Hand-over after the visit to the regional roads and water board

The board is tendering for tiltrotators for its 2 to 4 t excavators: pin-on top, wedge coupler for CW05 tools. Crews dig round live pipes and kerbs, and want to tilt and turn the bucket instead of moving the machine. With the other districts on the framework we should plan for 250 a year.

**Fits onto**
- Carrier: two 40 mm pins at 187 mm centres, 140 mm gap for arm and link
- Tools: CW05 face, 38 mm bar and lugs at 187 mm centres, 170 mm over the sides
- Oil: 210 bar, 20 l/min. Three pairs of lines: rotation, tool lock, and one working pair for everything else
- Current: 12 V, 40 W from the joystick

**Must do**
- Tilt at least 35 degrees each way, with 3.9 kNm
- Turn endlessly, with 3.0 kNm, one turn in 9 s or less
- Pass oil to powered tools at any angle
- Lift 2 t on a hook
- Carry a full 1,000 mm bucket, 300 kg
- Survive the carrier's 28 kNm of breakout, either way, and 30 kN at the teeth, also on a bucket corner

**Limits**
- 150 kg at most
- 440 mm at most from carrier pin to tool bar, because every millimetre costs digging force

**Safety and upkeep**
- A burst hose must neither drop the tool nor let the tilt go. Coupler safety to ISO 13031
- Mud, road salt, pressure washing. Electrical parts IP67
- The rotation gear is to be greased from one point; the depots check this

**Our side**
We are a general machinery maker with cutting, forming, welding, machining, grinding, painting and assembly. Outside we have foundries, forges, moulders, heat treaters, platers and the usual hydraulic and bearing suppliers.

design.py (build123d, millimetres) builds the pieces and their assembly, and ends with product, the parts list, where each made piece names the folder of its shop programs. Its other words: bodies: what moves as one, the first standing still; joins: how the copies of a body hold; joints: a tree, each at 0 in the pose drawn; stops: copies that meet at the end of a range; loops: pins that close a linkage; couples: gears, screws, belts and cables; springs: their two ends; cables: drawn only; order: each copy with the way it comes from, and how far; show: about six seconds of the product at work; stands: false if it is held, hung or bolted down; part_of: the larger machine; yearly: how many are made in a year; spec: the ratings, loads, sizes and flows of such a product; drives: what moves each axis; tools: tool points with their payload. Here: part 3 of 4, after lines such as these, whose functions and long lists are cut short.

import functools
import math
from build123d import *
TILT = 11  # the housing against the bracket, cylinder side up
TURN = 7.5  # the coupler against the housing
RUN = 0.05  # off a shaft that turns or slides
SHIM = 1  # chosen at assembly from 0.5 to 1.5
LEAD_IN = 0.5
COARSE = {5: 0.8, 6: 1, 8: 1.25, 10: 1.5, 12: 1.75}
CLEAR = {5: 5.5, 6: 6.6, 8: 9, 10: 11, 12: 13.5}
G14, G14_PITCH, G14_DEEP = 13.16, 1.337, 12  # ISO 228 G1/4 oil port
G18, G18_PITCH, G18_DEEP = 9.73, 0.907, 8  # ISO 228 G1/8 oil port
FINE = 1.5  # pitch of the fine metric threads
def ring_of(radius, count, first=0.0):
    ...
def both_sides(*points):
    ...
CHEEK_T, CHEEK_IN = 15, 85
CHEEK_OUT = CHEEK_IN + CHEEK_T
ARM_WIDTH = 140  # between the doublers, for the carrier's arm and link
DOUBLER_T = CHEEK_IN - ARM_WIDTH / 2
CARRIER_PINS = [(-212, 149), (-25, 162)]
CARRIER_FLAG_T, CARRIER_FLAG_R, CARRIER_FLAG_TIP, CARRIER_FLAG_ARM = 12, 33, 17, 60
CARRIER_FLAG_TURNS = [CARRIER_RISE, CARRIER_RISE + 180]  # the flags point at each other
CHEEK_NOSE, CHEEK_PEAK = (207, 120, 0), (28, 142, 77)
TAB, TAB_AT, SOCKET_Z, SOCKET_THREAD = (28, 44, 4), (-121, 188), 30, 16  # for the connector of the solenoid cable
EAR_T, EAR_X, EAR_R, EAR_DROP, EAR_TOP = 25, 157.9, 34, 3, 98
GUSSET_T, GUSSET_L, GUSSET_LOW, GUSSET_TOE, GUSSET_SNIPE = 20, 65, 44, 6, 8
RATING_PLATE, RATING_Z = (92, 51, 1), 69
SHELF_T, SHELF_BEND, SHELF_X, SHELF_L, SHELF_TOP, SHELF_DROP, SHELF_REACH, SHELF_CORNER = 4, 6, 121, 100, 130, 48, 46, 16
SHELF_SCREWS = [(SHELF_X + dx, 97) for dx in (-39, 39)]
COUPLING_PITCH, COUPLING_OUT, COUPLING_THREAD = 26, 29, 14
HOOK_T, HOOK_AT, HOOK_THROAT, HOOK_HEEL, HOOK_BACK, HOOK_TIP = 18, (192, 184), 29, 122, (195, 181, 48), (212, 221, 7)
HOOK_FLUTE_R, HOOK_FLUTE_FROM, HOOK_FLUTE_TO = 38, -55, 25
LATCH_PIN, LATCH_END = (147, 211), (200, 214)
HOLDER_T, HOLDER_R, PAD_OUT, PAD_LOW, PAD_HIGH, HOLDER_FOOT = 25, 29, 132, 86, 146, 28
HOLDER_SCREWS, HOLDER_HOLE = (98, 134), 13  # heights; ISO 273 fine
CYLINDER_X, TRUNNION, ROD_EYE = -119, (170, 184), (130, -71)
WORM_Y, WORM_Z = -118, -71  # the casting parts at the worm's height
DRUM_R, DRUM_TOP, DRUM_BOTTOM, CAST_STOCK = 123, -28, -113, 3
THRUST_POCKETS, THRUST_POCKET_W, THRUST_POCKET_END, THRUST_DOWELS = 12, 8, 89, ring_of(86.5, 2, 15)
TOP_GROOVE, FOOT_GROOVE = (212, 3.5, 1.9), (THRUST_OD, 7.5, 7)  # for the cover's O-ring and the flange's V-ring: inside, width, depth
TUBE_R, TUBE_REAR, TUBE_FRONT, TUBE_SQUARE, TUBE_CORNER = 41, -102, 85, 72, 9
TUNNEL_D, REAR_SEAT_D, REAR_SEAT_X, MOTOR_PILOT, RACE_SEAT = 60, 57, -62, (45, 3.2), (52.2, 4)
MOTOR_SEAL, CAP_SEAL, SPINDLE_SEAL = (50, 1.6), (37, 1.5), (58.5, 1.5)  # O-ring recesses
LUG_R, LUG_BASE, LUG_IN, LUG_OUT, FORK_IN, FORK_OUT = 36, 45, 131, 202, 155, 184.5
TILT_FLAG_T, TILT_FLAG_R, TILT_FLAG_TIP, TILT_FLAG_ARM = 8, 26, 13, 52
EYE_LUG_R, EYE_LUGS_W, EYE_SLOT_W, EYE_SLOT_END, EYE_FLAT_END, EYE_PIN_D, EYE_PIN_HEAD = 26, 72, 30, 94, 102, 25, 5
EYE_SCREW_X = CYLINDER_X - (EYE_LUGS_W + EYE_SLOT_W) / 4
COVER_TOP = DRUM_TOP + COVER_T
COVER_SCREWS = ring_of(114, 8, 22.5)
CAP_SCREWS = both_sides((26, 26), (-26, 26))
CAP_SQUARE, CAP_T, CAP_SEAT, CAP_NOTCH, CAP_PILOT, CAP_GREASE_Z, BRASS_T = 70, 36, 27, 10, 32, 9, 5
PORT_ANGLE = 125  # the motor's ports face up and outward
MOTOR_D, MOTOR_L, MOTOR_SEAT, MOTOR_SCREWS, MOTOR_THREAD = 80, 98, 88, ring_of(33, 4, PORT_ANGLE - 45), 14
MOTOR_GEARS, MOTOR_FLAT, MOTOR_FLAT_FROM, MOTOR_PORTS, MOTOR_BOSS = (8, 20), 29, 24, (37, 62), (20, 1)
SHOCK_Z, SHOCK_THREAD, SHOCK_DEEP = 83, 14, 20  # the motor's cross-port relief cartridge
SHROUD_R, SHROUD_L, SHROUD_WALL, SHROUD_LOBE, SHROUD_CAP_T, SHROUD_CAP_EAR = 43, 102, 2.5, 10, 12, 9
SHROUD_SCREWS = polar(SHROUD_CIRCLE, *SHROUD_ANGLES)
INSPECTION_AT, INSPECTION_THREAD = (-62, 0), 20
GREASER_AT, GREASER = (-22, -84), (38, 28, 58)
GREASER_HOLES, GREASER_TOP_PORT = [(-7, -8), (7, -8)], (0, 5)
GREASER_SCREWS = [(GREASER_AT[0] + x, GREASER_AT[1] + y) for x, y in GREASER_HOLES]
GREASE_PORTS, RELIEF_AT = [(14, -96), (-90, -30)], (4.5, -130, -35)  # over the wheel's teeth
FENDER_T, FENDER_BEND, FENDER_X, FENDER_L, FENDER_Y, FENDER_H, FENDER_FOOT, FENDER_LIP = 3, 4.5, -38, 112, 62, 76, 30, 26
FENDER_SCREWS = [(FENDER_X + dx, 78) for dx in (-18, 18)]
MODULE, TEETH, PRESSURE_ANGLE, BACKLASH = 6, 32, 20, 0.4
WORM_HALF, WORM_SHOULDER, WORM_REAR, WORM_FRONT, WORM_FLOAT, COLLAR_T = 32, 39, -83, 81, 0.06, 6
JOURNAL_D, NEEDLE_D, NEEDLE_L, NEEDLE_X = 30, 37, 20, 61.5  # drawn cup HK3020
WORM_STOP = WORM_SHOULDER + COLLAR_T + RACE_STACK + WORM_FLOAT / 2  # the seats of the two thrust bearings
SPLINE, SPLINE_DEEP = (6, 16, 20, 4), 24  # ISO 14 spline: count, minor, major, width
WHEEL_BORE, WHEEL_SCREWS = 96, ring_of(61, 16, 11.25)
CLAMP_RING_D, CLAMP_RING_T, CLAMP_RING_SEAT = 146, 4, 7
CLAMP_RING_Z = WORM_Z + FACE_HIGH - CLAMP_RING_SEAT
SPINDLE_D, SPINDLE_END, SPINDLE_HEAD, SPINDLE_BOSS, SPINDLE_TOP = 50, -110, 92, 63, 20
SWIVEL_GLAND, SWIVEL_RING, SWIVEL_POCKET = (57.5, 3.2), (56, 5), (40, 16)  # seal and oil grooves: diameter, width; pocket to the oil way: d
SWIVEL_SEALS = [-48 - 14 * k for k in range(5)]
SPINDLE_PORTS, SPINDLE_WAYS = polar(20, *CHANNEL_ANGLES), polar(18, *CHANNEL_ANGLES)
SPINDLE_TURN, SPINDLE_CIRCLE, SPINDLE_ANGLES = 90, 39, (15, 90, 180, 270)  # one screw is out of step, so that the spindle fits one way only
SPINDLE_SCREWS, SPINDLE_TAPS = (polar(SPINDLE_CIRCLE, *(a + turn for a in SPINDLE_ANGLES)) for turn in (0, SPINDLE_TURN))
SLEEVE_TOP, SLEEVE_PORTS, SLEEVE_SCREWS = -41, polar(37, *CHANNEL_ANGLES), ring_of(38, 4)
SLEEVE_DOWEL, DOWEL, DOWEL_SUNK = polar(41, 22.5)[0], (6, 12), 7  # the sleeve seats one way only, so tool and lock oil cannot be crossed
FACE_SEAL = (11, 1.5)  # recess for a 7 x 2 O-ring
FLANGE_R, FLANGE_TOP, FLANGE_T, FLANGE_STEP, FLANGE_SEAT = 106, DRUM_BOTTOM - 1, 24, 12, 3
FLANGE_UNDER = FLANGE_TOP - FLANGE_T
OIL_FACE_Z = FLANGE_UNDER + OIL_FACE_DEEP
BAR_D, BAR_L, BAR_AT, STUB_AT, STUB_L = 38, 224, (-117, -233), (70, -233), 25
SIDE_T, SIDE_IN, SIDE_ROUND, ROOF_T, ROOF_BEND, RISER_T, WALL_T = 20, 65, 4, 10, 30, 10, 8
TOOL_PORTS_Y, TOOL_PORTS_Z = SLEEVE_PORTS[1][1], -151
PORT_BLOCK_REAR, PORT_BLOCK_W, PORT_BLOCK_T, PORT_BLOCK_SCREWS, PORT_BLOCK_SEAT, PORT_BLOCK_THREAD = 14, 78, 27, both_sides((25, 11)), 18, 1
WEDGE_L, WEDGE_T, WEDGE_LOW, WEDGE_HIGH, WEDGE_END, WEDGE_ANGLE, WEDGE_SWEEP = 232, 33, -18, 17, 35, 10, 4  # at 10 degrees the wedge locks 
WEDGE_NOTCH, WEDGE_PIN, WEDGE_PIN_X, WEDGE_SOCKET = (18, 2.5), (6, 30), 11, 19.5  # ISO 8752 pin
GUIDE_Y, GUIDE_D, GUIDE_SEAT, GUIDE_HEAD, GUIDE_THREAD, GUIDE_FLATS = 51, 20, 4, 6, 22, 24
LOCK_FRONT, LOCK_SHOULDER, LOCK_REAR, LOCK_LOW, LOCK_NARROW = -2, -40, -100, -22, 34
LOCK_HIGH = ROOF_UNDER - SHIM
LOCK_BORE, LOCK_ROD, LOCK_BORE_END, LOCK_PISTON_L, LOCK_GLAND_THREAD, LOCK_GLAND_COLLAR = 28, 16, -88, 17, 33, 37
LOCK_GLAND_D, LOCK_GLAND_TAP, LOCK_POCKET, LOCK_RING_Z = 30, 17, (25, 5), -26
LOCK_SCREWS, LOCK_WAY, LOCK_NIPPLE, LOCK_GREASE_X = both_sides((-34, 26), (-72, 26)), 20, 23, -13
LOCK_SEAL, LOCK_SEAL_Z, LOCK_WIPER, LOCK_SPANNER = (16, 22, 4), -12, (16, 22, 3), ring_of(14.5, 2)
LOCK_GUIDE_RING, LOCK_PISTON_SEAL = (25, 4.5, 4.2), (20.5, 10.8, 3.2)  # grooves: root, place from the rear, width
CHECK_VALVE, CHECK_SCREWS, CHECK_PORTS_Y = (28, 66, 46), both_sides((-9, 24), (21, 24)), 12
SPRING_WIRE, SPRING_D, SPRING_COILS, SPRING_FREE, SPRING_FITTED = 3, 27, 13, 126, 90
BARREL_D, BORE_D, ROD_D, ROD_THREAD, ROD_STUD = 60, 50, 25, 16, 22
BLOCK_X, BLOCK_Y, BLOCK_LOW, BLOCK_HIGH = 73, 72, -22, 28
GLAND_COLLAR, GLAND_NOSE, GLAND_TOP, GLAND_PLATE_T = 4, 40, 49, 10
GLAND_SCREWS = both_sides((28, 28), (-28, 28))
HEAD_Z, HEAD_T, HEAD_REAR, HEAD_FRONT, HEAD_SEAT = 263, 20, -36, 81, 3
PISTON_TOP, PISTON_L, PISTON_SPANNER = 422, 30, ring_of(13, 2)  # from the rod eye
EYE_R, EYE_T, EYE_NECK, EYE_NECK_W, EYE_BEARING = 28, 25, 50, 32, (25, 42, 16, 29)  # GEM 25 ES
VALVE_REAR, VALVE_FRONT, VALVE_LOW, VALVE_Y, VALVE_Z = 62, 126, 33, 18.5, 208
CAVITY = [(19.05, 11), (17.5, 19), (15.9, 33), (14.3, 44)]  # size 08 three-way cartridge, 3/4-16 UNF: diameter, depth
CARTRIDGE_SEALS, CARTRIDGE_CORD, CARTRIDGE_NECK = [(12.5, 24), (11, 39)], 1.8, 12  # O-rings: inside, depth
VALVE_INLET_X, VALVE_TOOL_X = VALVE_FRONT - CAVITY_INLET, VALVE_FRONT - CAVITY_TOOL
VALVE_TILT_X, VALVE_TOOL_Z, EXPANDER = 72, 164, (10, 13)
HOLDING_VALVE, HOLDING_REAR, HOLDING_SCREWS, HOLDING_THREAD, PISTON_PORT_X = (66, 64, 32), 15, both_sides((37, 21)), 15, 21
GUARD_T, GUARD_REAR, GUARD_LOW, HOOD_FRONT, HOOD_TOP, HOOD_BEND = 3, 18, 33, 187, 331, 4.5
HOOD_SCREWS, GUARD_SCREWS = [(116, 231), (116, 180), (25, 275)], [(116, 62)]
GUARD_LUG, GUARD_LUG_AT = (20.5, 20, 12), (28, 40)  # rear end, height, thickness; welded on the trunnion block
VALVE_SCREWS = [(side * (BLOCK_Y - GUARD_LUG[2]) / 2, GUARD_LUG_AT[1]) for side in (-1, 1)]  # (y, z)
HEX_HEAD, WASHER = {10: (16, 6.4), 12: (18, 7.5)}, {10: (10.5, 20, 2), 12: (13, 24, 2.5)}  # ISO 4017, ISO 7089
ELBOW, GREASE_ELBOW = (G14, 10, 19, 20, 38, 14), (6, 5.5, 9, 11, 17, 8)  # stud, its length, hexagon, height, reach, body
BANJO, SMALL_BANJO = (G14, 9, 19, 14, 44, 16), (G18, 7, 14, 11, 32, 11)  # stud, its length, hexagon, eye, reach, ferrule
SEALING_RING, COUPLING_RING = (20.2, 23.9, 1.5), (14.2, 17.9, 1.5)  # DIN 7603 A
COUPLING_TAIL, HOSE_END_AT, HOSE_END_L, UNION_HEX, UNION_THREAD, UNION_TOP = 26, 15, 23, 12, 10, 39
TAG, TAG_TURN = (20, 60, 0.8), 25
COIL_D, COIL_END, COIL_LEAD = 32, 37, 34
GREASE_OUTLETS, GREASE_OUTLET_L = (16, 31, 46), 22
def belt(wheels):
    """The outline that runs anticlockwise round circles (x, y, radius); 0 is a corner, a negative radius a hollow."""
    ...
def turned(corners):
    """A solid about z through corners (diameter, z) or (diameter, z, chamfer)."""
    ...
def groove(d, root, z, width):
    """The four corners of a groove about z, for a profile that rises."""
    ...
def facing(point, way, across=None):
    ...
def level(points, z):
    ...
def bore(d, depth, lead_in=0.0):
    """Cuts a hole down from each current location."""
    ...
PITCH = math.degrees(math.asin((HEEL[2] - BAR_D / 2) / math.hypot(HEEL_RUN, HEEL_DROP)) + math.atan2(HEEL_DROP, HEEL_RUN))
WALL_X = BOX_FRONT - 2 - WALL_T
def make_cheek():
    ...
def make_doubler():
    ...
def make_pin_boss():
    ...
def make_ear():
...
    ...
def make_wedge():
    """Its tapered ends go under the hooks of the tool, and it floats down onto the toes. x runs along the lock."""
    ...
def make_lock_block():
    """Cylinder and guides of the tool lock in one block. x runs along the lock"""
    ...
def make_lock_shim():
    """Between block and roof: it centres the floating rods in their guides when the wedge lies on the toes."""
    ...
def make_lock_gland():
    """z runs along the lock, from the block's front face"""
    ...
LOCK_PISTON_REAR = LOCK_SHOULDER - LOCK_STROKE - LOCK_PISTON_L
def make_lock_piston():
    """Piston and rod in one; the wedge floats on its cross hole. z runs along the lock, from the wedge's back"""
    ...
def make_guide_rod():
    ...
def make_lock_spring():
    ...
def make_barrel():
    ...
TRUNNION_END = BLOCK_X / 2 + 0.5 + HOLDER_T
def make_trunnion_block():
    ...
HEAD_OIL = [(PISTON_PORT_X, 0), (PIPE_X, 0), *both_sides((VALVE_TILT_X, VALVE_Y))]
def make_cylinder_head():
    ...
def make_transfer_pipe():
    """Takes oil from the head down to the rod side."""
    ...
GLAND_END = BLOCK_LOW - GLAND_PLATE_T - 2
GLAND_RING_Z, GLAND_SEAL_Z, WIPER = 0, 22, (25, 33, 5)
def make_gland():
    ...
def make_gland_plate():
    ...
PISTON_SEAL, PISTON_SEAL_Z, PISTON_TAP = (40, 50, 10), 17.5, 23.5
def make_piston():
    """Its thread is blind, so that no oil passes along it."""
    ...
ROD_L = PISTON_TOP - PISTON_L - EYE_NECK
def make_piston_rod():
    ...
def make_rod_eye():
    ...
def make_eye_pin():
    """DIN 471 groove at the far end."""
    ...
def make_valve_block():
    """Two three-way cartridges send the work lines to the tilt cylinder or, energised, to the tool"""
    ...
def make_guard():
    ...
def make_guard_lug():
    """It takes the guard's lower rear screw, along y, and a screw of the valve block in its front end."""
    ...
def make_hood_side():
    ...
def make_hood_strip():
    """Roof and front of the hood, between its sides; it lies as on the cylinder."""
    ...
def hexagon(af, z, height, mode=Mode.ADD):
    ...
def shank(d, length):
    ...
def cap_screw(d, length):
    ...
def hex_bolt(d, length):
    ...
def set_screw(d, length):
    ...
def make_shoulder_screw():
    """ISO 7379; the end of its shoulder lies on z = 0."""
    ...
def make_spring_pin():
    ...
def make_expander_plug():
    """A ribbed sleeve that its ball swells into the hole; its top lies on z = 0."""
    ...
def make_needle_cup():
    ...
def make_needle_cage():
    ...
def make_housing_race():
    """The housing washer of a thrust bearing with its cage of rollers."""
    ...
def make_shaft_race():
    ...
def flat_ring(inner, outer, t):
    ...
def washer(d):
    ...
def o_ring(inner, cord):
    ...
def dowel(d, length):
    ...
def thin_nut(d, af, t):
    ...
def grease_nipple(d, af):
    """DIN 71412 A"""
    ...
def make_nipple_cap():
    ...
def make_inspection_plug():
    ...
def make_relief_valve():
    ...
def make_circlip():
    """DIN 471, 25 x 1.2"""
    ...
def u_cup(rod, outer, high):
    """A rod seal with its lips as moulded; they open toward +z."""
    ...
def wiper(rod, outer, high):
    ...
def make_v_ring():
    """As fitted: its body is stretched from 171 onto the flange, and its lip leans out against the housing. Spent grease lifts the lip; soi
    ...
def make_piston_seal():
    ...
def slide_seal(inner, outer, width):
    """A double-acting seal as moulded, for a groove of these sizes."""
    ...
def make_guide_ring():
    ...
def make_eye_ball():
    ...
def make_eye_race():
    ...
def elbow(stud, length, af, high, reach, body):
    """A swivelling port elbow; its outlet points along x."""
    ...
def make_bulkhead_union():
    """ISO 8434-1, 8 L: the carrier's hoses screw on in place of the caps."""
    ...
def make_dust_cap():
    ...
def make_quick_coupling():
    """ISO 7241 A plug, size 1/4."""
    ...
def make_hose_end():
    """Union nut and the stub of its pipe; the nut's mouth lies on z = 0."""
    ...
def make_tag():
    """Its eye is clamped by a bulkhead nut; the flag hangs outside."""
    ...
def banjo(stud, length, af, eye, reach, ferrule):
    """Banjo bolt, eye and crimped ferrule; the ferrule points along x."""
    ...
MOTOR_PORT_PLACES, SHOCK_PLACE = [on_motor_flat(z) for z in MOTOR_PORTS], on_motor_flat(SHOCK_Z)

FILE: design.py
def make_motor():
    """Short orbital motor: the worm's bearings carry its shaft, and its four tie screws hold it to the housing, on z = 0."""
    seams = [corner for z in MOTOR_GEARS for corner in groove(MOTOR_D, MOTOR_D - 1, z, 0.6)]
    with BuildPart() as motor:
        add(turned([(SPLINE[2] + 0.1, -3), (MOTOR_PILOT[0] - RUN, -3, LEAD_IN), (MOTOR_PILOT[0] - RUN, 0), (MOTOR_D, 0, LEAD_IN), *seams, (MOTOR_D, MOTOR_L, 2), (0, MOTOR_L), (0, 20), (SPLINE[2] + 0.1, 20)]))
        with Locations(Rot(0, 0, PORT_ANGLE) * Pos(MOTOR_FLAT, 0, MOTOR_FLAT_FROM)):
            Box(MOTOR_D, MOTOR_D, MOTOR_L, align=(Align.MIN, Align.CENTER, Align.MIN), mode=Mode.SUBTRACT)
        with Locations(*level(MOTOR_SCREWS, MOTOR_L)):
            bore(14.5, MOTOR_L - MOTOR_SEAT)
            bore(CLEAR[8], MOTOR_L)
        for places, d, depth in ((MOTOR_PORT_PLACES, G14, 11), ([SHOCK_PLACE], SHOCK_THREAD, SHOCK_DEEP + 1)):
            with Locations(*places):
                Cylinder(MOTOR_BOSS[0] / 2, MOTOR_BOSS[1], align=(Align.CENTER, Align.CENTER, Align.MAX))
                bore(d, depth)
    return motor.part


def make_shock_valve():
    """A relief cartridge that opens either way between the motor's two ports"""
    with BuildPart() as valve:
        add(turned([(0, -SHOCK_DEEP), (11, -SHOCK_DEEP, LEAD_IN), (11, -10), (SHOCK_THREAD, -10), (SHOCK_THREAD, 0), (13, 0), (13, 16, 1.5), (0, 16)]))
        hexagon(17, 0, 7)
    return valve.part


def make_motor_shaft():
    with BuildPart() as shaft:
        add(turned([(0, -3.5), (SPLINE[2], -3.5), (SPLINE[2], 19.9), (0, 19.9)]))
        with BuildSketch(Plane.XY.offset(-3.5)):
            Polygon(*spline_outline(RUN), align=None)
        extrude(amount=-SPLINE_DEEP + 1)
    return shaft.part


def make_grease_distributor():
    """Progressive block with three outlets along x, one on top, and the filling nipple toward -y."""
    length, width, high = GREASER
    with BuildPart() as block:
        Box(length, width, high, align=(Align.CENTER, Align.CENTER, Align.MIN))
        chamfer(block.edges().filter_by(Axis.Z), 1)
        with Locations(*level(GREASER_HOLES, high)):
            bore(CLEAR[5], high)
        with Locations((*GREASER_TOP_PORT, high)):
            bore(G18, G18_DEEP)
        with Locations(*[facing((-length / 2, 0, z), (-1, 0, 0)) for z in GREASE_OUTLETS]):
            hexagon(10, 0, 4)
        with Locations(*[facing((length / 2, 0, z), (1, 0, 0)) for z in GREASE_OUTLETS]):
            bore(8, 8.5)
        with Locations(facing((0, -width / 2, 9), (0, -1, 0))):
            bore(8, 7)
    return block.part


def make_grease_outlet():
    with BuildPart() as outlet:
        add(turned([*shank(8, 8), (9, 0), (9, GREASE_OUTLET_L, 1), (0, GREASE_OUTLET_L)]))
        hexagon(11, 0, 5)
        hexagon(10, 9, 8)
    return outlet.part


CHECK_PORT_PLACES = [facing((LOCK_HIGH - CHECK_VALVE[2], side * CHECK_PORTS_Y, CHECK_VALVE[0] / 2), (-1, 0, 0), (0, 0, 1)) for side in (1, -1)]


def make_check_valve():
    """It lies on the lock block's rear face, z = 0."""
    length, width, high = CHECK_VALVE
    with BuildPart() as valve:
        with Locations((LOCK_HIGH - high / 2, 0, length / 2)):
            Box(high, width, length)
        with Locations(*level(CHECK_SCREWS, length)):
            bore(CLEAR[6], length)
        with Locations(*CHECK_PORT_PLACES):
            bore(G18, G18_DEEP)
    return valve.part


HOLDING_BOLTS = [*HOLDING_SCREWS, (VALVE_TILT_X, 0)]


def make_holding_valve():
    """Twin counterbalance valve, flanged onto the cylinder head"""
    length, width, high = HOLDING_VALVE
    with BuildPart() as valve:
        with Locations((HOLDING_REAR, 0, 0)):
            Box(length, width, high, align=(Align.MIN, Align.CENTER, Align.MIN))
        with Locations(*level(HOLDING_BOLTS, high)):
            bore(CLEAR[8], high)
        with Locations(*[facing((HOLDING_REAR + length, side * 11, 24), (1, 0, 0)) for side in (-1, 1)]):
            hexagon(13, 0, 4)
    return valve.part


def make_solenoid_valve():
    """Size 08 three-way cartridge with its coil."""
    nose, (d, threaded) = [], CAVITY[0]
    for (seat, _), (_, depth) in zip(CAVITY[2:], CARTRIDGE_SEALS):
        land, low, high = seat - RUN, -depth - 2.5, 2.5 - depth
        nose = [(CARTRIDGE_NECK, low), (land, low), *groove(land, seat - 2.9, -depth, 2.4), (land, high), (CARTRIDGE_NECK, high)] + nose
    with BuildPart() as valve:
        add(turned([(0, nose[0][1]), *nose[1:], (CARTRIDGE_NECK, 0.5 - threaded), (d, 0.5 - threaded), (d, 7), (COIL_D, 7, 1.5), (COIL_D, COIL_END, 1.5), (0, COIL_END)]))
        hexagon(22, 0, 6)
        hexagon(14, COIL_END, 3)
        add(facing((0, 0, COIL_LEAD - 2), (1, 0, 0)) * turned([(0, 0), (9, 0), (9, COIL_D / 2 + 6, 1), (0, COIL_D / 2 + 6)]))
    return valve.part


def make_socket():
    """M12 A panel connector, IEC 61076-2-101"""
    with BuildPart() as socket:
        add(turned([(0, -15), (SOCKET_THREAD, -15), (SOCKET_THREAD, 0), (20, 0), (20, 4, 0.4), (12, 4), (12, -5), (8.4, -5), (8.4, 3.5), (0, 3.5)]))
        with Locations(*level(ring_of(2.75, 4, 45), 3.5)):
            bore(1.1, 9)
    return socket.part


def on_cheek_slope(x):
    """The point of the cheek's sloping front edge at x."""
    (x0, z0, _), (x1, z1, r) = CHEEK_NOSE, CHEEK_PEAK
    angle = math.atan2(z1 - z0, x1 - x0) - math.asin(r / math.hypot(x1 - x0, z1 - z0))
    return x, z0 + (x - x0) * math.tan(angle)


def make_hook():
    """Forged weld-on hook; it lies as on the cheek."""
    with BuildPart() as hook:
        with BuildSketch():
            add(belt([(*on_cheek_slope(HOOK_HEEL), 0), CHEEK_NOSE, HOOK_BACK, HOOK_TIP, (*HOOK_AT, -HOOK_THROAT), (*LATCH_PIN, 8)]))
        extrude(amount=HOOK_T / 2, both=True)
        fillet([e for e in hook.edges() if abs(e.center().Z) > 1 and e.center().Y > on_cheek_slope(e.center().X)[1] + 1], 4)
        with Locations(*[Pos(*HOOK_AT, side * (HOOK_T / 2 + 2.5)) * Rot(0, 0, HOOK_FLUTE_FROM) for side in (-1, 1)]):
            add(Solid.make_torus(HOOK_FLUTE_R, 4, major_angle=HOOK_FLUTE_TO - HOOK_FLUTE_FROM), mode=Mode.SUBTRACT)
    return hook.part


def make_hook_latch():
    with BuildPart() as latch:
        with BuildSketch():
            add(belt([(*LATCH_PIN, 7), (*LATCH_END, 5)]))
        extrude(amount=HOOK_T / 2 + 3, both=True)
        with Locations((LATCH_PIN[0] - 10, LATCH_PIN[1], 0)):
            Box(68, 30, HOOK_T, mode=Mode.SUBTRACT)
    return latch.part


COUPLER = Rot(0, 0, TURN) * Pos(-85, 0, BAR_D / 2) * Rot(0, -PITCH, 0) * Pos(-BAR_AT[0], 0, -BAR_AT[1])
HOUSING = COUPLER * Rot(0, 0, -TURN)
BRACKET = HOUSING * Rot(-TILT, 0, 0)


def cylinder_span(tilt):
    """Length from rod eye to trunnion, and its lean in the bracket, with the housing tilted so far."""
    eye = Vector(0, *ROD_EYE).rotate(Axis.X, tilt)
    y, z = TRUNNION[0] - eye.Y, TRUNNION[1] - eye.Z
    return math.hypot(y, z), math.degrees(math.atan2(y, z))


SPAN, LEAN = cylinder_span(TILT)
CYLINDER = BRACKET * Pos(CYLINDER_X, *TRUNNION) * Rot(-LEAN, 0, 0)
ROD = CYLINDER * Pos(0, 0, -SPAN)
CROSSWISE = Location(Plane.YZ)
WORM = HOUSING * Pos(0, WORM_Y, WORM_Z) * CROSSWISE
MOTOR = WORM * Pos(0, 0, TUBE_FRONT)
WOUND = Rot(0, 0, -TEETH * TURN)  # the worm, as it has turned the coupler
WORM_CAP = HOUSING * facing((TUBE_REAR - SHIM - BRASS_T, WORM_Y, WORM_Z), (-1, 0, 0), (0, -1, 0))
COVER = HOUSING * Pos(0, 0, COVER_TOP)
SPINDLE = COVER * Rot(0, 0, SPINDLE_TURN)
DISTRIBUTOR = COVER * Pos(*GREASER_AT)
LOCK = COUPLER * LOCK_PLACE
RAM = LOCK * Rot(0, 90, 0)
CHECK = LOCK * facing((LOCK_REAR, 0, 0), (-1, 0, 0), (0, 0, 1))
EYE = HOUSING * facing((CYLINDER_X - EYE_LUGS_W / 2, *ROD_EYE), (-1, 0, 0))
SOCKET = BRACKET * facing((TAB_AT[0], CHEEK_OUT + TAB[0] / 2, TAB_AT[1] + SOCKET_Z), (-1, 0, 0))
OVER = Rot(180, 0, 0)
SIDES = (-1, 1)


def upright(y, side=-1, thickness=0):
    """A plate in the x-z plane that stands outward from y on the near (-1) or the far side (1)."""
    return Pos(0, side * y + (side > 0) * thickness, 0) * Rot(90, 0, 0)


def spots(frame, points, z):
    return [frame * Pos(x, y, z) for x, y in points]


def across(frame, points, y, side):
    return [frame * facing((x, side * y, z), (0, side, 0)) for x, z in points]


EARS = [BRACKET * Rot(0, 0, turn) * Pos(EAR_X, 0, 0) * CROSSWISE for turn in (0, 180)]
HOLDER_XS = [CYLINDER_X + side * (TRUNNION_END - HOLDER_T / 2) for side in (1, -1)]
HOLDERS = [BRACKET * Pos(x - HOLDER_T / 2, 0, 0) * CROSSWISE for x in HOLDER_XS]
SHELVES = [BRACKET * Pos(SHELF_X, side * CHEEK_OUT, SHELF_TOP) * Rot(0, 0, 90 - 90 * side) for side in SIDES]
SHELF_PORTS = [BRACKET * Pos(SHELF_X + k * COUPLING_PITCH, side * (CHEEK_OUT + COUPLING_OUT), SHELF_TOP) * Rot(0, 0, 90) for side in SIDES for k in (-1, 0, 1)]
TOOL_PORTS = [COUPLER * facing((WALL_X + WALL_T, side * TOOL_PORTS_Y, TOOL_PORTS_Z), (1, 0, 0), (0, 1, 0)) for side in SIDES]
CARRIERS = [BRACKET * upright(CHEEK_OUT) * Pos(x, z) * Rot(0, 0, turn) for (x, z), turn in zip(CARRIER_PINS, CARRIER_FLAG_TURNS)]
PIVOTS = [HOUSING * facing((way * LUG_OUT, 0, 0), (way, 0, 0), (0, 0, -1)) for way in (1, -1)]
SWIVEL_BANJOS = [SPINDLE * Pos(x, y, SPINDLE_TOP) * Rot(0, 0, turn - SPINDLE_TURN) for (x, y), turn in zip(SPINDLE_PORTS, (15, 48, -46, -3))]
INLET_ELBOWS = spots(CYLINDER, both_sides((VALVE_INLET_X, VALVE_Y)), HEAD_Z)
TOOL_ELBOWS = [CYLINDER * facing((VALVE_FRONT, side * VALVE_Y, VALVE_TOOL_Z), (1, 0, 0), (0, 0, -1)) for side in SIDES]
SOLENOIDS = [CYLINDER * facing((VALVE_FRONT, side * VALVE_Y, VALVE_Z), (1, 0, 0), (0, 0, -1)) for side in SIDES]
BANJOS = [MOTOR * place for place in MOTOR_PORT_PLACES]
FLANGE_PORTS = [COUPLER * facing((x, y, OIL_FACE_Z), (0, 0, -1), (-1, 0, 0)) for x, y in SLEEVE_PORTS[2:]]
CHECK_PORTS = [CHECK * place for place in CHECK_PORT_PLACES]
PORT_BLOCK = COUPLER * Pos(0, 0, OIL_FACE_Z)
WORM_ENDS = [WORM * OVER, WORM]  # rear and front; z points outward
OUTLETS = [DISTRIBUTOR * facing((GREASER[0] / 2, 0, z), (1, 0, 0)) for z in GREASE_OUTLETS]
GREASE_ELBOWS = [COVER * Pos(*GREASE_PORTS[0]), HOUSING * HUB_FEED, WORM_CAP * facing((0, CAP_SQUARE / 2, CAP_GREASE_Z), (0, 1, 0), (0, 0, -1)) * Rot(0, 0, 45),
                 COVER * Pos(*GREASE_PORTS[1]) * Rot(0, 0, -90)]
TOP_OUTLET = DISTRIBUTOR * Pos(*GREASER_TOP_PORT, GREASER[2]) * Rot(0, 0, 180)
GLAND = RAM * Pos(0, 0, LOCK_FRONT)
GUIDES = spots(RAM, both_sides((0, GUIDE_Y)), 0)
SMALL_NIPPLES = [LOCK * facing((LOCK_FRONT, 0, LOCK_NIPPLE), (1, 0, 0), (0, 1, 0)), EYE * Pos(0, 0, EYE_PIN_HEAD), *[CYLINDER * facing((side * TRUNNION_END, 0, 0), (side, 0, 0)) for side in SIDES]]
GUARD_IN = BLOCK_Y / 2

if __name__ == "__main__":
    cheek, doubler, boss, ear, pad, holder, shelf, bush = make_cheek(), make_doubler(), make_pin_boss(), make_ear(), make_holder_pad(), make_trunnion_holder(), make_coupling_shelf(), make_pivot_bush()
    union, hose_end, port_elbow, nipple, port_banjo, solenoid = make_bulkhead_union(), make_hose_end(), elbow(*ELBOW), grease_nipple(8, 9), banjo(*BANJO), make_solenoid_valve()
    assembly = Compound(children=[
        *[BRACKET * upright(CHEEK_IN, side, CHEEK_T) * cheek for side in SIDES],  # Cheek
        *[BRACKET * upright(ARM_WIDTH / 2, side, DOUBLER_T) * doubler for side in SIDES],  # Doubler
        *[BRACKET * facing((CARRIER_PINS[0][0], side * CHEEK_IN, CARRIER_PINS[0][1]), (0, -side, 0)) * boss for side in SIDES],  # Pin boss
        *[place * ear for place in EARS],  # Ear
        BRACKET * Pos(0, 0, EAR_TOP) * make_base_plate(),  # Base plate-1
        *[BRACKET * Rot(0, 0, turn) * upright(-GUSSET_T / 2) * make_gusset() for turn in (0, 180)],  # Gusset
        *[BRACKET * facing((x, PAD_OUT, PAD_LOW), (0, 1, 0), (0, 0, 1)) * pad for x in HOLDER_XS],  # Holder pad
        BRACKET * Pos(TAB_AT[0], CHEEK_OUT, TAB_AT[1]) * CROSSWISE * make_socket_tab(),  # Socket tab-1
        BRACKET * upright(-CHEEK_IN - CHEEK_T / 2) * make_hook(),  # Lifting hook-1
        BRACKET * upright(-CHEEK_IN - CHEEK_T / 2) * make_hook_latch(),  # Hook latch-1
        EARS[0] * Pos(0, RATING_Z, EAR_T) * make_rating_plate(),  # Rating plate-1
        *[place * make_tilt_bush() for place in EARS],  # Tilt bush
        *[place * Pos(*TRUNNION) * bush for place in HOLDERS],  # Pivot bush
        *[place * holder for place in HOLDERS],  # Trunnion holder
        *[place * cap_screw(12, 45) for x in HOLDER_XS for place in across(BRACKET, [(x, z) for z in HOLDER_SCREWS], PAD_OUT + HOLDER_FOOT, 1)],  # Holder screw
        *[place * shelf for place in SHELVES],  # Coupling shelf
        *[place * cap_screw(8, 16) for side in SIDES for place in across(BRACKET, SHELF_SCREWS, CHEEK_OUT + SHELF_T, side)],  # Shelf screw
        *[place * union for place in SHELF_PORTS],  # Bulkhead union
        *[place * Pos(0, 0, UNION_HEX) * make_dust_cap() for place in SHELF_PORTS],  # Dust cap
        *[place * Pos(0, 0, -SHELF_T - TAG[2] * (k == 1)) * OVER * thin_nut(COUPLING_THREAD, 21, 7) for k, place in enumerate(SHELF_PORTS)],  # Bulkhead nut
        *[place * Pos(0, 0, -HOSE_END_AT) * OVER * hose_end for place in SHELF_PORTS],  # Hose end
        SHELF_PORTS[1] * Pos(0, 0, -SHELF_T) * Rot(0, 0, TAG_TURN - 90) * make_tag(),  # Hose tag-1
        SOCKET * make_socket(),  # Connector-1
        SOCKET * Pos(0, 0, -TAB[2]) * OVER * thin_nut(SOCKET_THREAD, 19, 3),  # Connector nut-1
        *[place * make_carrier_pin() for place in CARRIERS],  # Carrier pin
        *[place * make_carrier_flag() for place in CARRIERS],  # Carrier flag
        *[place * Pos(CARRIER_FLAG_ARM, 0, CARRIER_FLAG_T) * washer(10) for place in CARRIERS],  # Flag washer
        *[place * Pos(CARRIER_FLAG_ARM, 0, CARRIER_FLAG_T + WASHER[10][2]) * hex_bolt(10, 25) for place in CARRIERS],  # Flag bolt
        *[place * Pos(0, 0, pin[2] - 10) * nipple for places, pin in ((CARRIERS, CARRIER_PIN), (PIVOTS, TILT_PIN), ([DISTRIBUTOR * facing((0, -GREASER[1] / 2, 9), (0, -1, 0))], (0, 0, 10))) for place in places],  # Grease nipple
        *[place * Pos(0, 0, CARRIER_PIN[2] - 10) * make_nipple_cap() for place in CARRIERS],  # Nipple cap
        HOUSING * make_gear_housing(),  # Gear housing-1
        *[place * make_tilt_pin() for place in PIVOTS],  # Tilt pin
        *[place * make_tilt_flag() for place in PIVOTS],  # Tilt flag
        *[place * Pos(TILT_FLAG_ARM, 0, TILT_FLAG_T) * cap_screw(10, 20) for place in PIVOTS],  # Tilt flag screw
        *[place * Pos(0, 0, FORK_IN - LUG_OUT) * make_tilt_washer() for place in PIVOTS],  # Tilt washer
        WORM * WOUND * make_worm(),  # Worm-1
        *[place * Pos(0, 0, WORM_SHOULDER) * make_thrust_collar() for place in WORM_ENDS],  # Thrust collar
        *[place * Pos(0, 0, WORM_STOP - WORM_FLOAT / 2) * OVER * make_shaft_race() for place in WORM_ENDS],  # Shaft race
        *[place * Pos(0, 0, WORM_STOP) * OVER * make_housing_race() for place in WORM_ENDS],  # Housing race
        *[place * Pos(0, 0, NEEDLE_X) * make_needle_cup() for place in WORM_ENDS],  # Needle cup
        *[place * Pos(0, 0, NEEDLE_X) * make_needle_cage() for place in WORM_ENDS],  # Needle cage
        WORM * Pos(0, 0, TUBE_REAR - SHIM) * make_worm_shim(),  # Worm shim-1
        WORM * Pos(0, 0, TUBE_REAR - SHIM) * make_rear_bush(),  # Rear bush-1
        WORM * Pos(0, 0, TUBE_REAR - SHIM + 8) * o_ring(REAR_SEAT_D - 4, 2.5),  # Rear bush O-ring-1
        WORM_CAP * Pos(0, 0, -CAP_SEAL[1] / 2) * o_ring(CAP_PILOT, 2),  # Worm cap O-ring-1
        WORM_CAP * make_worm_cap(),  # Worm cap-1
        *[place * cap_screw(10, 45) for place in spots(WORM_CAP, CAP_SCREWS, CAP_SEAT)],  # Worm cap screw
        MOTOR * make_motor(),  # Rotation motor-1
        MOTOR * WOUND * make_motor_shaft(),  # Motor shaft-1
        MOTOR * Pos(0, 0, -MOTOR_SEAL[1] / 2) * o_ring(MOTOR_PILOT[0], 2),  # Motor O-ring-1
        *[place * cap_screw(8, 100) for place in spots(MOTOR, MOTOR_SCREWS, MOTOR_SEAT)],  # Motor screw
        MOTOR * SHOCK_PLACE * make_shock_valve(),  # Cross-port relief valve-1
        *[place * port_banjo for place in BANJOS + SWIVEL_BANJOS],  # Banjo
        MOTOR * make_motor_cover(),  # Motor cover-1
        MOTOR * Pos(0, 0, SHROUD_L) * make_motor_cover_cap(),  # Motor cover cap-1
        *[place * cap_screw(8, 120) for place in spots(MOTOR, SHROUD_SCREWS, SHROUD_L + SHROUD_CAP_EAR)],  # Motor cover screw
        HOUSING * Pos(RELIEF_AT) * make_relief_valve(),  # Relief valve-1
        HOUSING * Pos(0, 0, DRUM_TOP - TOP_GROOVE[2] / 2) * o_ring(TOP_GROOVE[0] + 1, 2.5),  # Cover O-ring-1
        HOUSING * Pos(0, 0, DRUM_TOP) * make_top_cover(),  # Top cover-1
        *[place * cap_screw(6, 16) for place in spots(COVER, COVER_SCREWS, 0)],  # Cover screw
        COVER * Pos(*INSPECTION_AT) * flat_ring(*SEALING_RING),  # Sealing ring-1
        COVER * Pos(*INSPECTION_AT, SEALING_RING[2]) * make_inspection_plug(),  # Inspection plug-1
        COVER * Pos(FENDER_X, FENDER_Y) * make_hose_fender(),  # Hose fender-1
        *[place * cap_screw(6, 12) for place in spots(COVER, FENDER_SCREWS, FENDER_T)],  # Fender screw
        DISTRIBUTOR * make_grease_distributor(),  # Grease distributor-1
        *[place * cap_screw(5, 65) for place in spots(COVER, GREASER_SCREWS, GREASER[2])],  # Distributor screw
        *[place * make_grease_outlet() for place in OUTLETS],  # Grease outlet
        *[place * elbow(*GREASE_ELBOW) for place in GREASE_ELBOWS],  # Grease elbow
        SPINDLE * make_swivel_spindle(),  # Swivel spindle-1
        COVER * Pos(0, 0, -SPINDLE_SEAL[1] / 2) * o_ring(54, 2),  # Spindle O-ring-1
        *[place * make_shoulder_screw() for place in spots(SPINDLE, SPINDLE_SCREWS, 0)],  # Spindle screw
        *[place * port_elbow for place in INLET_ELBOWS + TOOL_ELBOWS],  # Hose elbow
        EYE * make_eye_pin(),  # Eye pin-1
        HOUSING * facing((EYE_SCREW_X, ROD_EYE[0], ROD_EYE[1] - (EYE_PIN_D - RUN) / 2 - 10), (0, 0, -1)) * set_screw(8, 10),  # Eye pin set screw-1
        EYE * Pos(0, 0, -EYE_LUGS_W - 1.45) * make_circlip(),  # Circlip-1
        EYE * Pos(0, 0, -EYE_LUGS_W / 2) * make_eye_ball(),  # Eye bearing ball-1
        COUPLER * Pos(0, 0, FLANGE_UNDER) * make_flange(),  # Flange-1
        COUPLER * upright(SIDE_IN) * make_right_side_plate(),  # Right side plate-1
        COUPLER * upright(SIDE_IN, 1, SIDE_T) * make_left_side_plate(),  # Left side plate-1
        *[COUPLER * upright(SIDE_IN, side, RISER_T) * make_riser() for side in SIDES],  # Riser
        COUPLER * make_roof_plate(),  # Roof plate-1
        COUPLER * Pos(WALL_X, 0, FLANGE_UNDER) * CROSSWISE * make_front_wall(),  # Front wall-1
        COUPLER * Pos(BAR_AT[0], 0, FLANGE_UNDER) * CROSSWISE * make_rear_wall(),  # Rear wall-1
        COUPLER * upright(0) * Pos(*BAR_AT) * make_cross_bar(),  # Cross bar-1
        *[place * make_lug() for side in SIDES for place in across(COUPLER, [STUB_AT], SIDE_IN + SIDE_T, side)],  # Lug

        *[place * dowel(*DOWEL) for place in spots(COUPLER, THRUST_DOWELS, FLANGE_TOP - 8.6)],  # Ring dowel
        COUPLER * Pos(*SLEEVE_DOWEL, SLEEVE_FOOT - DOWEL_SUNK) * dowel(*DOWEL),  # Sleeve dowel-1
        COUPLER * Pos(0, 0, FLANGE_TOP) * make_thrust_shim(),  # Thrust shim-1
        COUPLER * Pos(0, 0, FLANGE_TOP + SHIM) * make_thrust_ring(),  # Thrust ring-1
        COUPLER * Pos(0, 0, FLANGE_TOP - FOOT_GROOVE[2]) * make_v_ring(),  # Foot V-ring-1
        COUPLER * Pos(0, 0, WORM_Z) * make_worm_wheel(),  # Worm wheel-1
        COUPLER * Pos(0, 0, CLAMP_RING_Z) * make_clamp_ring(),  # Clamp ring-1
        *[place * cap_screw(12, 80) for place in spots(COUPLER, WHEEL_SCREWS, CLAMP_RING_Z + CLAMP_RING_T)],  # Wheel screw
        COUPLER * Pos(0, 0, SLEEVE_FOOT) * make_swivel_sleeve(),  # Swivel sleeve-1
        *[place * cap_screw(8, 90) for place in spots(COUPLER, SLEEVE_SCREWS, SLEEVE_TOP)],  # Sleeve screw
        *[COUPLER * Pos(0, 0, z) * slide_seal(SPINDLE_D, *SWIVEL_GLAND) for z in SWIVEL_SEALS],  # Swivel seal
        *[place * Pos(0, 0, side * FACE_SEAL[1] / 2) * o_ring(7, 2) for side, places in ((1, spots(COUPLER, SLEEVE_PORTS, SLEEVE_FOOT)), (-1, spots(CYLINDER, HEAD_OIL[2:], HEAD_Z)), (-1, spots(PORT_BLOCK, SLEEVE_PORTS[:2], 0)))
          for place in places],  # Port O-ring
        PORT_BLOCK * make_port_block(),  # Port block-1
        *[place * OVER * cap_screw(8, 30) for place in spots(PORT_BLOCK, PORT_BLOCK_SCREWS, -PORT_BLOCK_SEAT)],  # Port block screw
        *[place * flat_ring(*COUPLING_RING) for place in TOOL_PORTS],  # Coupling ring
        *[place * Pos(0, 0, COUPLING_RING[2]) * make_quick_coupling() for place in TOOL_PORTS],  # Quick coupling
        *[place * banjo(*SMALL_BANJO) for place in FLANGE_PORTS + CHECK_PORTS + [TOP_OUTLET]],  # Small banjo
        LOCK * make_lock_block(),  # Lock block-1
        LOCK * Pos(0, 0, LOCK_HIGH) * make_lock_shim(),  # Lock shim-1
        *[place * OVER * cap_screw(8, 60) for place in spots(LOCK, LOCK_SCREWS, LOCK_LOW)],  # Lock block screw
        CHECK * make_check_valve(),  # Check valve-1
        *[place * cap_screw(6, 35) for place in spots(CHECK, CHECK_SCREWS, CHECK_VALVE[0])],  # Check valve screw
        *[place * grease_nipple(6, 7) for place in SMALL_NIPPLES],  # Small nipple
        GLAND * make_lock_gland(),  # Lock gland-1
        GLAND * Pos(0, 0, LOCK_RING_Z) * o_ring(26.5, 2),  # Lock gland O-ring-1
        GLAND * Pos(0, 0, LOCK_SEAL_Z + LOCK_SEAL[2] / 2) * OVER * u_cup(*LOCK_SEAL),  # Lock rod seal-1
        GLAND * Pos(0, 0, -LOCK_WIPER[2] - 1) * wiper(*LOCK_WIPER),  # Lock wiper-1
        RAM * make_lock_piston(),  # Lock piston-1
        RAM * Pos(0, 0, LOCK_PISTON_REAR + LOCK_GUIDE_RING[1]) * make_guide_ring(),  # Lock guide ring-1
        RAM * Pos(0, 0, LOCK_PISTON_REAR + LOCK_PISTON_SEAL[1]) * slide_seal(LOCK_PISTON_SEAL[0], LOCK_BORE, LOCK_PISTON_SEAL[2]),  # Lock piston seal-1
        LOCK * make_wedge(),  # Wedge-1
        LOCK * Pos(WEDGE_PIN_X, 0, WEDGE_HIGH - WEDGE_NOTCH[1] - WEDGE_PIN[1]) * make_spring_pin(),  # Wedge pin-1
        *[place * make_guide_rod() for place in GUIDES],  # Guide rod
        *[place * Pos(0, 0, LOCK_SHOULDER - SPRING_FITTED) * make_lock_spring() for place in GUIDES],  # Lock spring
        *[place * Pos(0, 0, WEDGE_T) * washer(12) for place in GUIDES],  # Wedge washer
        *[place * Pos(0, 0, WEDGE_T + WASHER[12][2]) * hex_bolt(12, 50) for place in GUIDES],  # Wedge bolt
        CYLINDER * make_barrel(),  # Barrel-1
        CYLINDER * make_trunnion_block(),  # Trunnion block-1
        CYLINDER * Pos(0, 0, HEAD_Z) * make_cylinder_head(),  # Cylinder head-1
        CYLINDER * make_transfer_pipe(),  # Transfer pipe-1
        CYLINDER * make_gland(),  # Gland-1
        CYLINDER * Pos(0, 0, GLAND_RING_Z) * o_ring(45, 3),  # Gland O-ring-1
        CYLINDER * Pos(0, 0, GLAND_SEAL_Z - 3) * u_cup(ROD_D, 33, 5),  # Rod seal-1
        CYLINDER * Pos(0, 0, GLAND_END + WIPER[2]) * OVER * wiper(*WIPER),  # Wiper-1
        CYLINDER * Pos(0, 0, BLOCK_LOW - GLAND_PLATE_T) * make_gland_plate(),  # Gland plate-1
        *[place * OVER * cap_screw(8, 25) for place in spots(CYLINDER, GLAND_SCREWS, BLOCK_LOW - GLAND_PLATE_T)],  # Gland screw
        ROD * Pos(0, 0, PISTON_TOP - PISTON_L) * make_piston(),  # Piston-1
        ROD * Pos(0, 0, PISTON_TOP - PISTON_L + PISTON_SEAL_Z) * make_piston_seal(),  # Piston seal-1
        ROD * Pos(0, 0, EYE_NECK) * make_piston_rod(),  # Piston rod-1
        ROD * Pos(-EYE_T / 2, 0, 0) * CROSSWISE * make_rod_eye(),  # Rod eye-1
        ROD * CROSSWISE * make_eye_race(),  # Eye bearing race-1
        CYLINDER * make_valve_block(),  # Valve block-1
        *[place * solenoid for place in SOLENOIDS],  # Solenoid valve
        *[place * Pos(0, 0, -CARTRIDGE_SEALS[0][1]) * o_ring(CARTRIDGE_SEALS[0][0], CARTRIDGE_CORD) for place in SOLENOIDS],  # Cartridge O-ring
        *[place * Pos(0, 0, -CARTRIDGE_SEALS[1][1]) * o_ring(CARTRIDGE_SEALS[1][0], CARTRIDGE_CORD) for place in SOLENOIDS],  # Cartridge nose O-ring
        *[place * make_expander_plug() for place in spots(CYLINDER, both_sides((VALVE_TOOL_X, VALVE_Y)), HEAD_Z - 0.5)],  # Block plug
        CYLINDER * Pos(0, 0, HEAD_Z + HEAD_T) * make_holding_valve(),  # Holding valve-1
        *[place * cap_screw(8, 45) for place in spots(CYLINDER, HOLDING_SCREWS, HEAD_Z + HEAD_T + HOLDING_VALVE[2])],  # Holding valve screw
        CYLINDER * Pos(VALVE_TILT_X, 0, HEAD_Z + HEAD_T + HOLDING_VALVE[2]) * cap_screw(8, 70),  # Valve block screw-1
        *[CYLINDER * facing((VALVE_FRONT, y, z), (1, 0, 0)) * cap_screw(6, 75) for y, z in VALVE_SCREWS],  # Valve foot screw
        *[CYLINDER * Pos(0, y, 0) * make_guard_lug() for y, _ in VALVE_SCREWS],  # Guard lug
        *[CYLINDER * upright(GUARD_IN, side, GUARD_T) * make_guard() for side in SIDES],  # Guard
        *[CYLINDER * upright(GUARD_IN + GUARD_T, side, GUARD_T) * make_hood_side() for side in SIDES],  # Hood side
        CYLINDER * make_hood_strip(),  # Hood strip-1
        *[place * cap_screw(6, 10) for side in SIDES for place in across(CYLINDER, [*GUARD_SCREWS, GUARD_LUG_AT], GUARD_IN + GUARD_T, side)],  # Guard screw
        *[place * cap_screw(6, 14) for side in SIDES for place in across(CYLINDER, HOOD_SCREWS, GUARD_IN + 2 * GUARD_T, side)],  # Hood screw
    ])


# ---- The product
def point(frame, *at):
    return [round(v, 3) for v in (frame * Pos(*at)).position]


def way(frame, *along):
    return [round(v, 6) for v in ((frame * Pos(*along)).position - frame.position).normalized()]


def copies(name, last, first=1):
    return [f"{name}-{k}" for k in range(first, last + 1)]


def one(*names):
    return [f"{name}-1" for name in names]


def two(*names):
    return [copy for name in names for copy in copies(name, 2)]


def put(names, frame=None, along=(0, 0, 1), travel=60, **more):
    step = {"put": [names] if isinstance(names, str) else names}
    return step | ({"from": way(frame, *along), "travel": travel} if frame else {}) | more


def moves(frame, *legs):
    return [list(Vector(point(frame, *leg)) - Vector(point(frame, 0, 0, 0))) for leg in legs]


def group(name, *steps):
    return {"group": name, "steps": list(steps)}


def thread(male, d, pitch, start, end):
    return {"male": male, "d": d, "pitch": pitch, "from": list(start), "to": list(end)}


def stud(d, pitch, length):
    return [thread(True, d, pitch, (0, 0, 0), (0, 0, -length))]


def port(d, pitch, place, depth):
    return thread(False, d, pitch, point(place, 0, 0, 0), point(place, 0, 0, -depth))


def unit(name, grams, finish="zinc steel", material="steel", threads=()):
    return {"bought": name, "grams": grams, "finish": finish, "material": material} | ({"threads": list(threads)} if threads else {})


def seal(name, grams):
    return unit(name, grams, "#2d5fa8 plastic", "TPU")


GREY, BLUE, RED, BLACK = "#4b4a50 paint", "#14295e paint", "#c0301e paint", "#17171a paint"
PLATE, WEAR_PLATE, ALLOY, C45, CASE_STEEL, CAST_STEEL = "structural steel S355", "wear steel 450 HB", "alloy steel 42CrMo4", "steel C45", "case-hardening steel 16MnCr5", "cast steel"
IRON, BRONZE, ALUMINIUM = "ductile iron", "phosphor bronze", "aluminium 6061-T6"  # the iron is EN-GJS-600-3, the wheel centrifugally cast CuSn12Ni2
MADE = [
    (PLATE, GREY, ["Cheek", "Doubler", "Pin boss", "Ear", "Base plate", "Gusset", "Holder pad", "Socket tab", "Trunnion holder", "Carrier flag", "Flange", "Riser", "Roof plate", "Front wall", "Rear wall",
                   "Cross bar", "Lug", "Lock block", "Barrel", "Transfer pipe", "Trunnion block", "Cylinder head", "Gland plate", "Rod eye", "Guard lug", "Guard", "Hood side", "Hood strip", "Port block"]),
    (WEAR_PLATE, GREY, ["Right side plate", "Left side plate"]),
    ("steel DC01", "blackened steel", ["Thrust shim", "Worm shim", "Lock shim"]),
    (PLATE, BLACK, ["Coupling shelf", "Tilt flag", "Worm cap", "Hose fender"]),
    (PLATE, BLUE, ["Top cover", "Motor cover cap"]),
    (IRON, BLUE, ["Gear housing"]),
    (CAST_STEEL, BLUE, ["Motor cover"]),
    (ALLOY, GREY, ["Carrier pin"]),
    (ALLOY, BLACK, ["Tilt pin"]),
    (ALLOY, RED, ["Wedge"]),
    (ALLOY, "zinc steel", ["Eye pin"]),
    (ALLOY, "chrome", ["Piston rod"]),
    (C45, "chrome", ["Swivel spindle", "Lock piston", "Guide rod"]),
    (IRON, "cast iron", ["Swivel sleeve", "Piston", "Gland"]),
    (CASE_STEEL, "steel", ["Worm", "Thrust collar", "Tilt bush"]),
    (PLATE, "blackened steel", ["Clamp ring"]),
    (BRONZE, "bronze", ["Worm wheel", "Pivot bush", "Tilt washer", "Rear bush", "Thrust ring", "Lock gland"]),
    (ALUMINIUM, BLACK, ["Valve block"]),
    ("aluminium 5052-H32", "aluminium", ["Rating plate"]),
    ("spring steel", "spring steel", ["Lock spring"]),
]
SCREWS = {"Holder screw": "M12x45", "Shelf screw": "M8x16", "Tilt flag screw": "M10x20", "Worm cap screw": "M10x45", "Motor screw": "M8x100", "Motor cover screw": "M8x120", "Cover screw": "M6x16",
          "Fender screw": "M6x12", "Port block screw": "M8x30", "Wheel screw": "M12x80", "Sleeve screw": "M8x90", "Lock block screw": "M8x60", "Check valve screw": "M6x35", "Gland screw": "M8x25",
          "Holding valve screw": "M8x45", "Valve block screw": "M8x70", "Valve foot screw": "M6x75", "Guard screw": "M6x10", "Hood screw": "M6x14"}
STANDARD = {"Distributor screw": "ISO4762 M5x65", "Flag bolt": "ISO4017 M10x25", "Wedge bolt": "ISO4017 M12x50", "Flag washer": "ISO7089 M10", "Wedge washer": "ISO7089 M12",
            "Bulkhead nut": "ISO4035 M14x1.5", "Ring dowel": "ISO2338 6x12", "Sleeve dowel": "ISO2338 6x12", "Eye pin set screw": "ISO4026 M8x10"}
O_RINGS = {"Rear bush O-ring": "53x2.5", "Motor O-ring": "45x2", "Cover O-ring": "213x2.5", "Port O-ring": "7x2", "Lock gland O-ring": "26.5x2",
           "Gland O-ring": "45x3", "Worm cap O-ring": "32x2", "Spindle O-ring": "54x2", "Cartridge O-ring": "12.5x1.8", "Cartridge nose O-ring": "11x1.8"}
# The motor is of the common 80 mm gerotor frame: 163 Nm steadily at 140 bar, and 207 Nm for short spells at the 175 bar to which its relief valve holds it
MOTOR_NAME = "short orbital hydraulic motor, 80 mm frame, 85 cm3, 207 Nm at 175 bar, side ports G1/4, splined shaft"
NEEDLE_NAME, THRUST_NAME = "needle roller bearing 30 x 37 x 20 with drawn cup, DIN 618", "cylindrical roller thrust bearing 81206, 30 x 52 x 16"  # C 21 and 50 kN, for 11 and 31 kN driving; C0 134 kN, for 119 holding
HOOK_NAME, BEARING_NAME = "forged weld-on lifting hook 2 t with safety latch", "spherical plain bearing GEM 25 ES"
SOCKET_NAME = "sealed M12 panel connector with nut, 4 poles, 4 A, IP67"
BOUGHT = {
    "Rotation motor": unit(MOTOR_NAME, 3000, BLACK, "cast iron", [port(G14, G14_PITCH, place, 11) for place in MOTOR_PORT_PLACES] + [port(SHOCK_THREAD, FINE, SHOCK_PLACE, 12)]),
    "Cross-port relief valve": unit("two-way cross-port relief cartridge M14x1.5 with its seals, set to 175 bar, 20 l/min", 40, "blackened steel", threads=stud(SHOCK_THREAD, FINE, 10)),
    "Motor shaft": unit(MOTOR_NAME, 100, "steel"),
    "Lifting hook": unit(HOOK_NAME, 690, GREY),
    "Hook latch": unit(HOOK_NAME, 90, GREY),
    "Eye bearing race": unit(BEARING_NAME, 80, "steel"),
    "Eye bearing ball": unit(BEARING_NAME, 70, "steel"),
    "Holding valve": unit("twin counterbalance valve, flange mounted with its O-rings, 350 bar, 25 l/min", 950),
    "Check valve": unit("pilot-operated check valve, flange mounted with its O-rings, G1/8, 350 bar", 600,
                        threads=[port(G18, G18_PITCH, place, G18_DEEP) for place in CHECK_PORT_PLACES]),
    "Solenoid valve": unit("3/2 solenoid cartridge valve size 08, 250 bar, 20 l/min, coil 12 V 20 W with moulded lead", 300, BLACK, threads=stud(CAVITY[0][0], 1.588, CAVITY[0][1] - 0.5)),
    "Grease distributor": unit("progressive grease distributor, 4 outlets, 300 bar", 420, BLACK,
                               threads=[port(8, 1, facing((GREASER[0] / 2, 0, z), (1, 0, 0)), 8.5) for z in GREASE_OUTLETS]
                               + [port(8, 1, facing((0, -GREASER[1] / 2, 9), (0, -1, 0)), 7), port(G18, G18_PITCH, Pos(*GREASER_TOP_PORT, GREASER[2]), G18_DEEP)]),
    "Grease outlet": unit("distributor outlet fitting M8x1, 6 mm tube", 12, "blackened steel", threads=stud(8, 1, 8)),
    "Grease elbow": unit("grease tube elbow M6, 6 mm tube, 350 bar", 12, threads=stud(6, 1, GREASE_ELBOW[1])),
    "Grease nipple": unit("grease nipple M8x1, DIN 71412 A, straight", 4.4, threads=stud(8, 1, 5.5)),
    "Small nipple": unit("grease nipple M6, DIN 71412 A, straight", 3.1, threads=stud(6, 1, 5.5)),
    "Nipple cap": unit("grease nipple cap", 1, "#d8382a plastic", "rubber"),
    "Inspection plug": unit("screw plug DIN908 M20x1.5, steel, hexagon socket 10", 42, threads=stud(INSPECTION_THREAD, FINE, 14)),
    "Needle cup": unit(NEEDLE_NAME, 21.5, "steel"),
    "Needle cage": unit(NEEDLE_NAME, 17.5, "steel"),
    "Housing race": unit(THRUST_NAME, 80, "steel"),
    "Shaft race": unit(THRUST_NAME, 46, "steel"),
    "Relief valve": unit("grease relief valve G1/8, opens at 0.5 bar", 10, "brass", "brass", stud(G18, G18_PITCH, G18_DEEP - 1)),
    "Spindle screw": unit("shoulder screw 8 x 12, M6, ISO 7379, 12.9", 11.9, "blackened steel", threads=[thread(True, 6, COARSE[6], (0, 0, -2.6), (0, 0, -11))]),
    "Wedge pin": unit("heavy roll pin 6 x 30 to ISO 8752, 26 kN in double shear", 3.9, "blackened spring steel", "spring steel"),
    "Block plug": unit("ball expander sealing plug, 10 mm hole, 350 bar", 6, "steel"),
    "Coupling ring": unit("copper sealing ring DIN 7603 A 14 x 18 x 1.5", 1.2, "copper", "copper"),
    "Sealing ring": unit("copper sealing ring DIN 7603 A 20 x 24 x 1.5", 1.7, "copper", "copper"),
    "Quick coupling": unit("hydraulic quick coupling plug ISO 7241 A 1/4, stud M14x1.5, 350 bar", 70, threads=stud(COUPLING_THREAD, FINE, COUPLING_TAIL)),
    "Bulkhead union": unit("bulkhead union ISO 8434-1 8L, M14x1.5, 315 bar", 55,
                           threads=stud(COUPLING_THREAD, FINE, COUPLING_TAIL) + [thread(True, COUPLING_THREAD, FINE, (0, 0, UNION_HEX), (0, 0, UNION_HEX + UNION_THREAD))]),
    "Dust cap": unit("screw-on dust cap M14x1.5", 3.5, "#e8eaec plastic", "HDPE", [thread(False, COUPLING_THREAD, FINE, (0, 0, 0), (0, 0, UNION_THREAD + 1))]),
    "Hose end": unit("pipe end DN6 with union nut M14x1.5, 350 bar", 25, threads=[thread(False, COUPLING_THREAD, FINE, (0, 0, 0), (0, 0, COUPLING_TAIL - HOSE_END_AT + 1))]),
    "Hose elbow": unit("swivelling elbow G1/4 with crimped hose end, 350 bar", 80, threads=stud(G14, G14_PITCH, ELBOW[1])),
    "Banjo": unit("banjo G1/4 with bolt and crimped hose end DN6, 350 bar", 95, threads=stud(G14, G14_PITCH, BANJO[1])),
    "Small banjo": unit("banjo G1/8 with bolt and crimped hose end DN4, 350 bar", 36, threads=stud(G18, G18_PITCH, SMALL_BANJO[1])),
    "Hose tag": unit("hose marking tag", 2, "#f0d010 plastic", "PVC") | {"flexible": True},
    "Connector": unit(SOCKET_NAME, 21, "nickel", "brass", stud(SOCKET_THREAD, FINE, 15)),
    "Connector nut": unit(SOCKET_NAME, 3, "nickel", "brass", [thread(False, SOCKET_THREAD, FINE, (0, 0, 0), (0, 0, 3))]),
    "Circlip": unit("shaft circlip DIN 471 25 x 1.2, groove 23.9 x 1.3", 1.8, "blackened spring steel", "spring steel"),
    "Rod seal": seal("U-cup for a 25 mm rod, 25 x 33 x 5, polyurethane, 400 bar", 1.8),
    "Lock rod seal": seal("U-cup for a 16 mm rod, 16 x 22 x 4, polyurethane, 400 bar", 0.7),
    "Lock piston seal": seal("double-acting piston seal 28 x 20.5 x 3.2, polyurethane, 400 bar", 1),
    "Lock guide ring": unit("split piston guide ring 28 x 25 x 4", 0.7, "black plastic", "acetal (POM)") | {"flexible": True},
    "Swivel seal": seal("double-acting rotary seal for a 50 mm shaft, 50 x 57.5 x 3.2, polyurethane, 300 bar", 2.3),
    "Foot V-ring": unit("V-ring shaft seal VL-190, for 185 to 195 mm, fitted width 8 +-1.5, NBR", 25, "black rubber", "rubber NBR"),
    "Lock wiper": seal("rod wiper 16 x 22 x 3/5, polyurethane", 1),
    "Wiper": seal("rod wiper 25 x 33 x 5/7, polyurethane", 2),
    "Piston seal": seal("double-acting piston seal 50 x 40 x 10, polyurethane, 400 bar", 8),
}
PIECES = {name: {"folder": name.lower().replace(" ", "_"), "material": material, "finish": finish} for material, finish, names in MADE for name in names}
for name, made_thread in {
    "Port block": [port(COUPLING_THREAD, FINE, facing((WALL_X + WALL_T, y, TOOL_PORTS_Z - OIL_FACE_Z), (1, 0, 0)), COUPLING_TAIL + 1) for _, y in SLEEVE_PORTS[:2]],
    "Lock block": [port(LOCK_GLAND_THREAD, FINE, facing((LOCK_FRONT - 3, 0, 0), (1, 0, 0)), 14)],
    "Lock gland": [thread(True, LOCK_GLAND_THREAD, FINE, (0, 0, -6), (0, 0, -16))],
    "Piston": [thread(False, ROD_THREAD, FINE, (0, 0, 0), (0, 0, PISTON_TAP))],
    "Piston rod": [thread(True, ROD_THREAD, FINE, (0, 0, -3), (0, 0, -ROD_STUD)), thread(True, ROD_THREAD, FINE, (0, 0, ROD_L + 3), (0, 0, ROD_L + ROD_STUD))],
    "Rod eye": [port(ROD_THREAD, FINE, facing((0, EYE_NECK, EYE_T / 2), (0, 1, 0)), ROD_STUD + 3)],
}.items():
    PIECES[name]["threads"] = made_thread
PIECES |= {name: {"bought": f"ISO4762 {size}", "finish": "blackened steel"} for name, size in SCREWS.items()}
PIECES |= {name: {"bought": size, "finish": "zinc steel"} for name, size in STANDARD.items()}
PIECES |= {name: {"bought": f"ORING {size}", "material": "rubber NBR"} for name, size in O_RINGS.items()} | BOUGHT
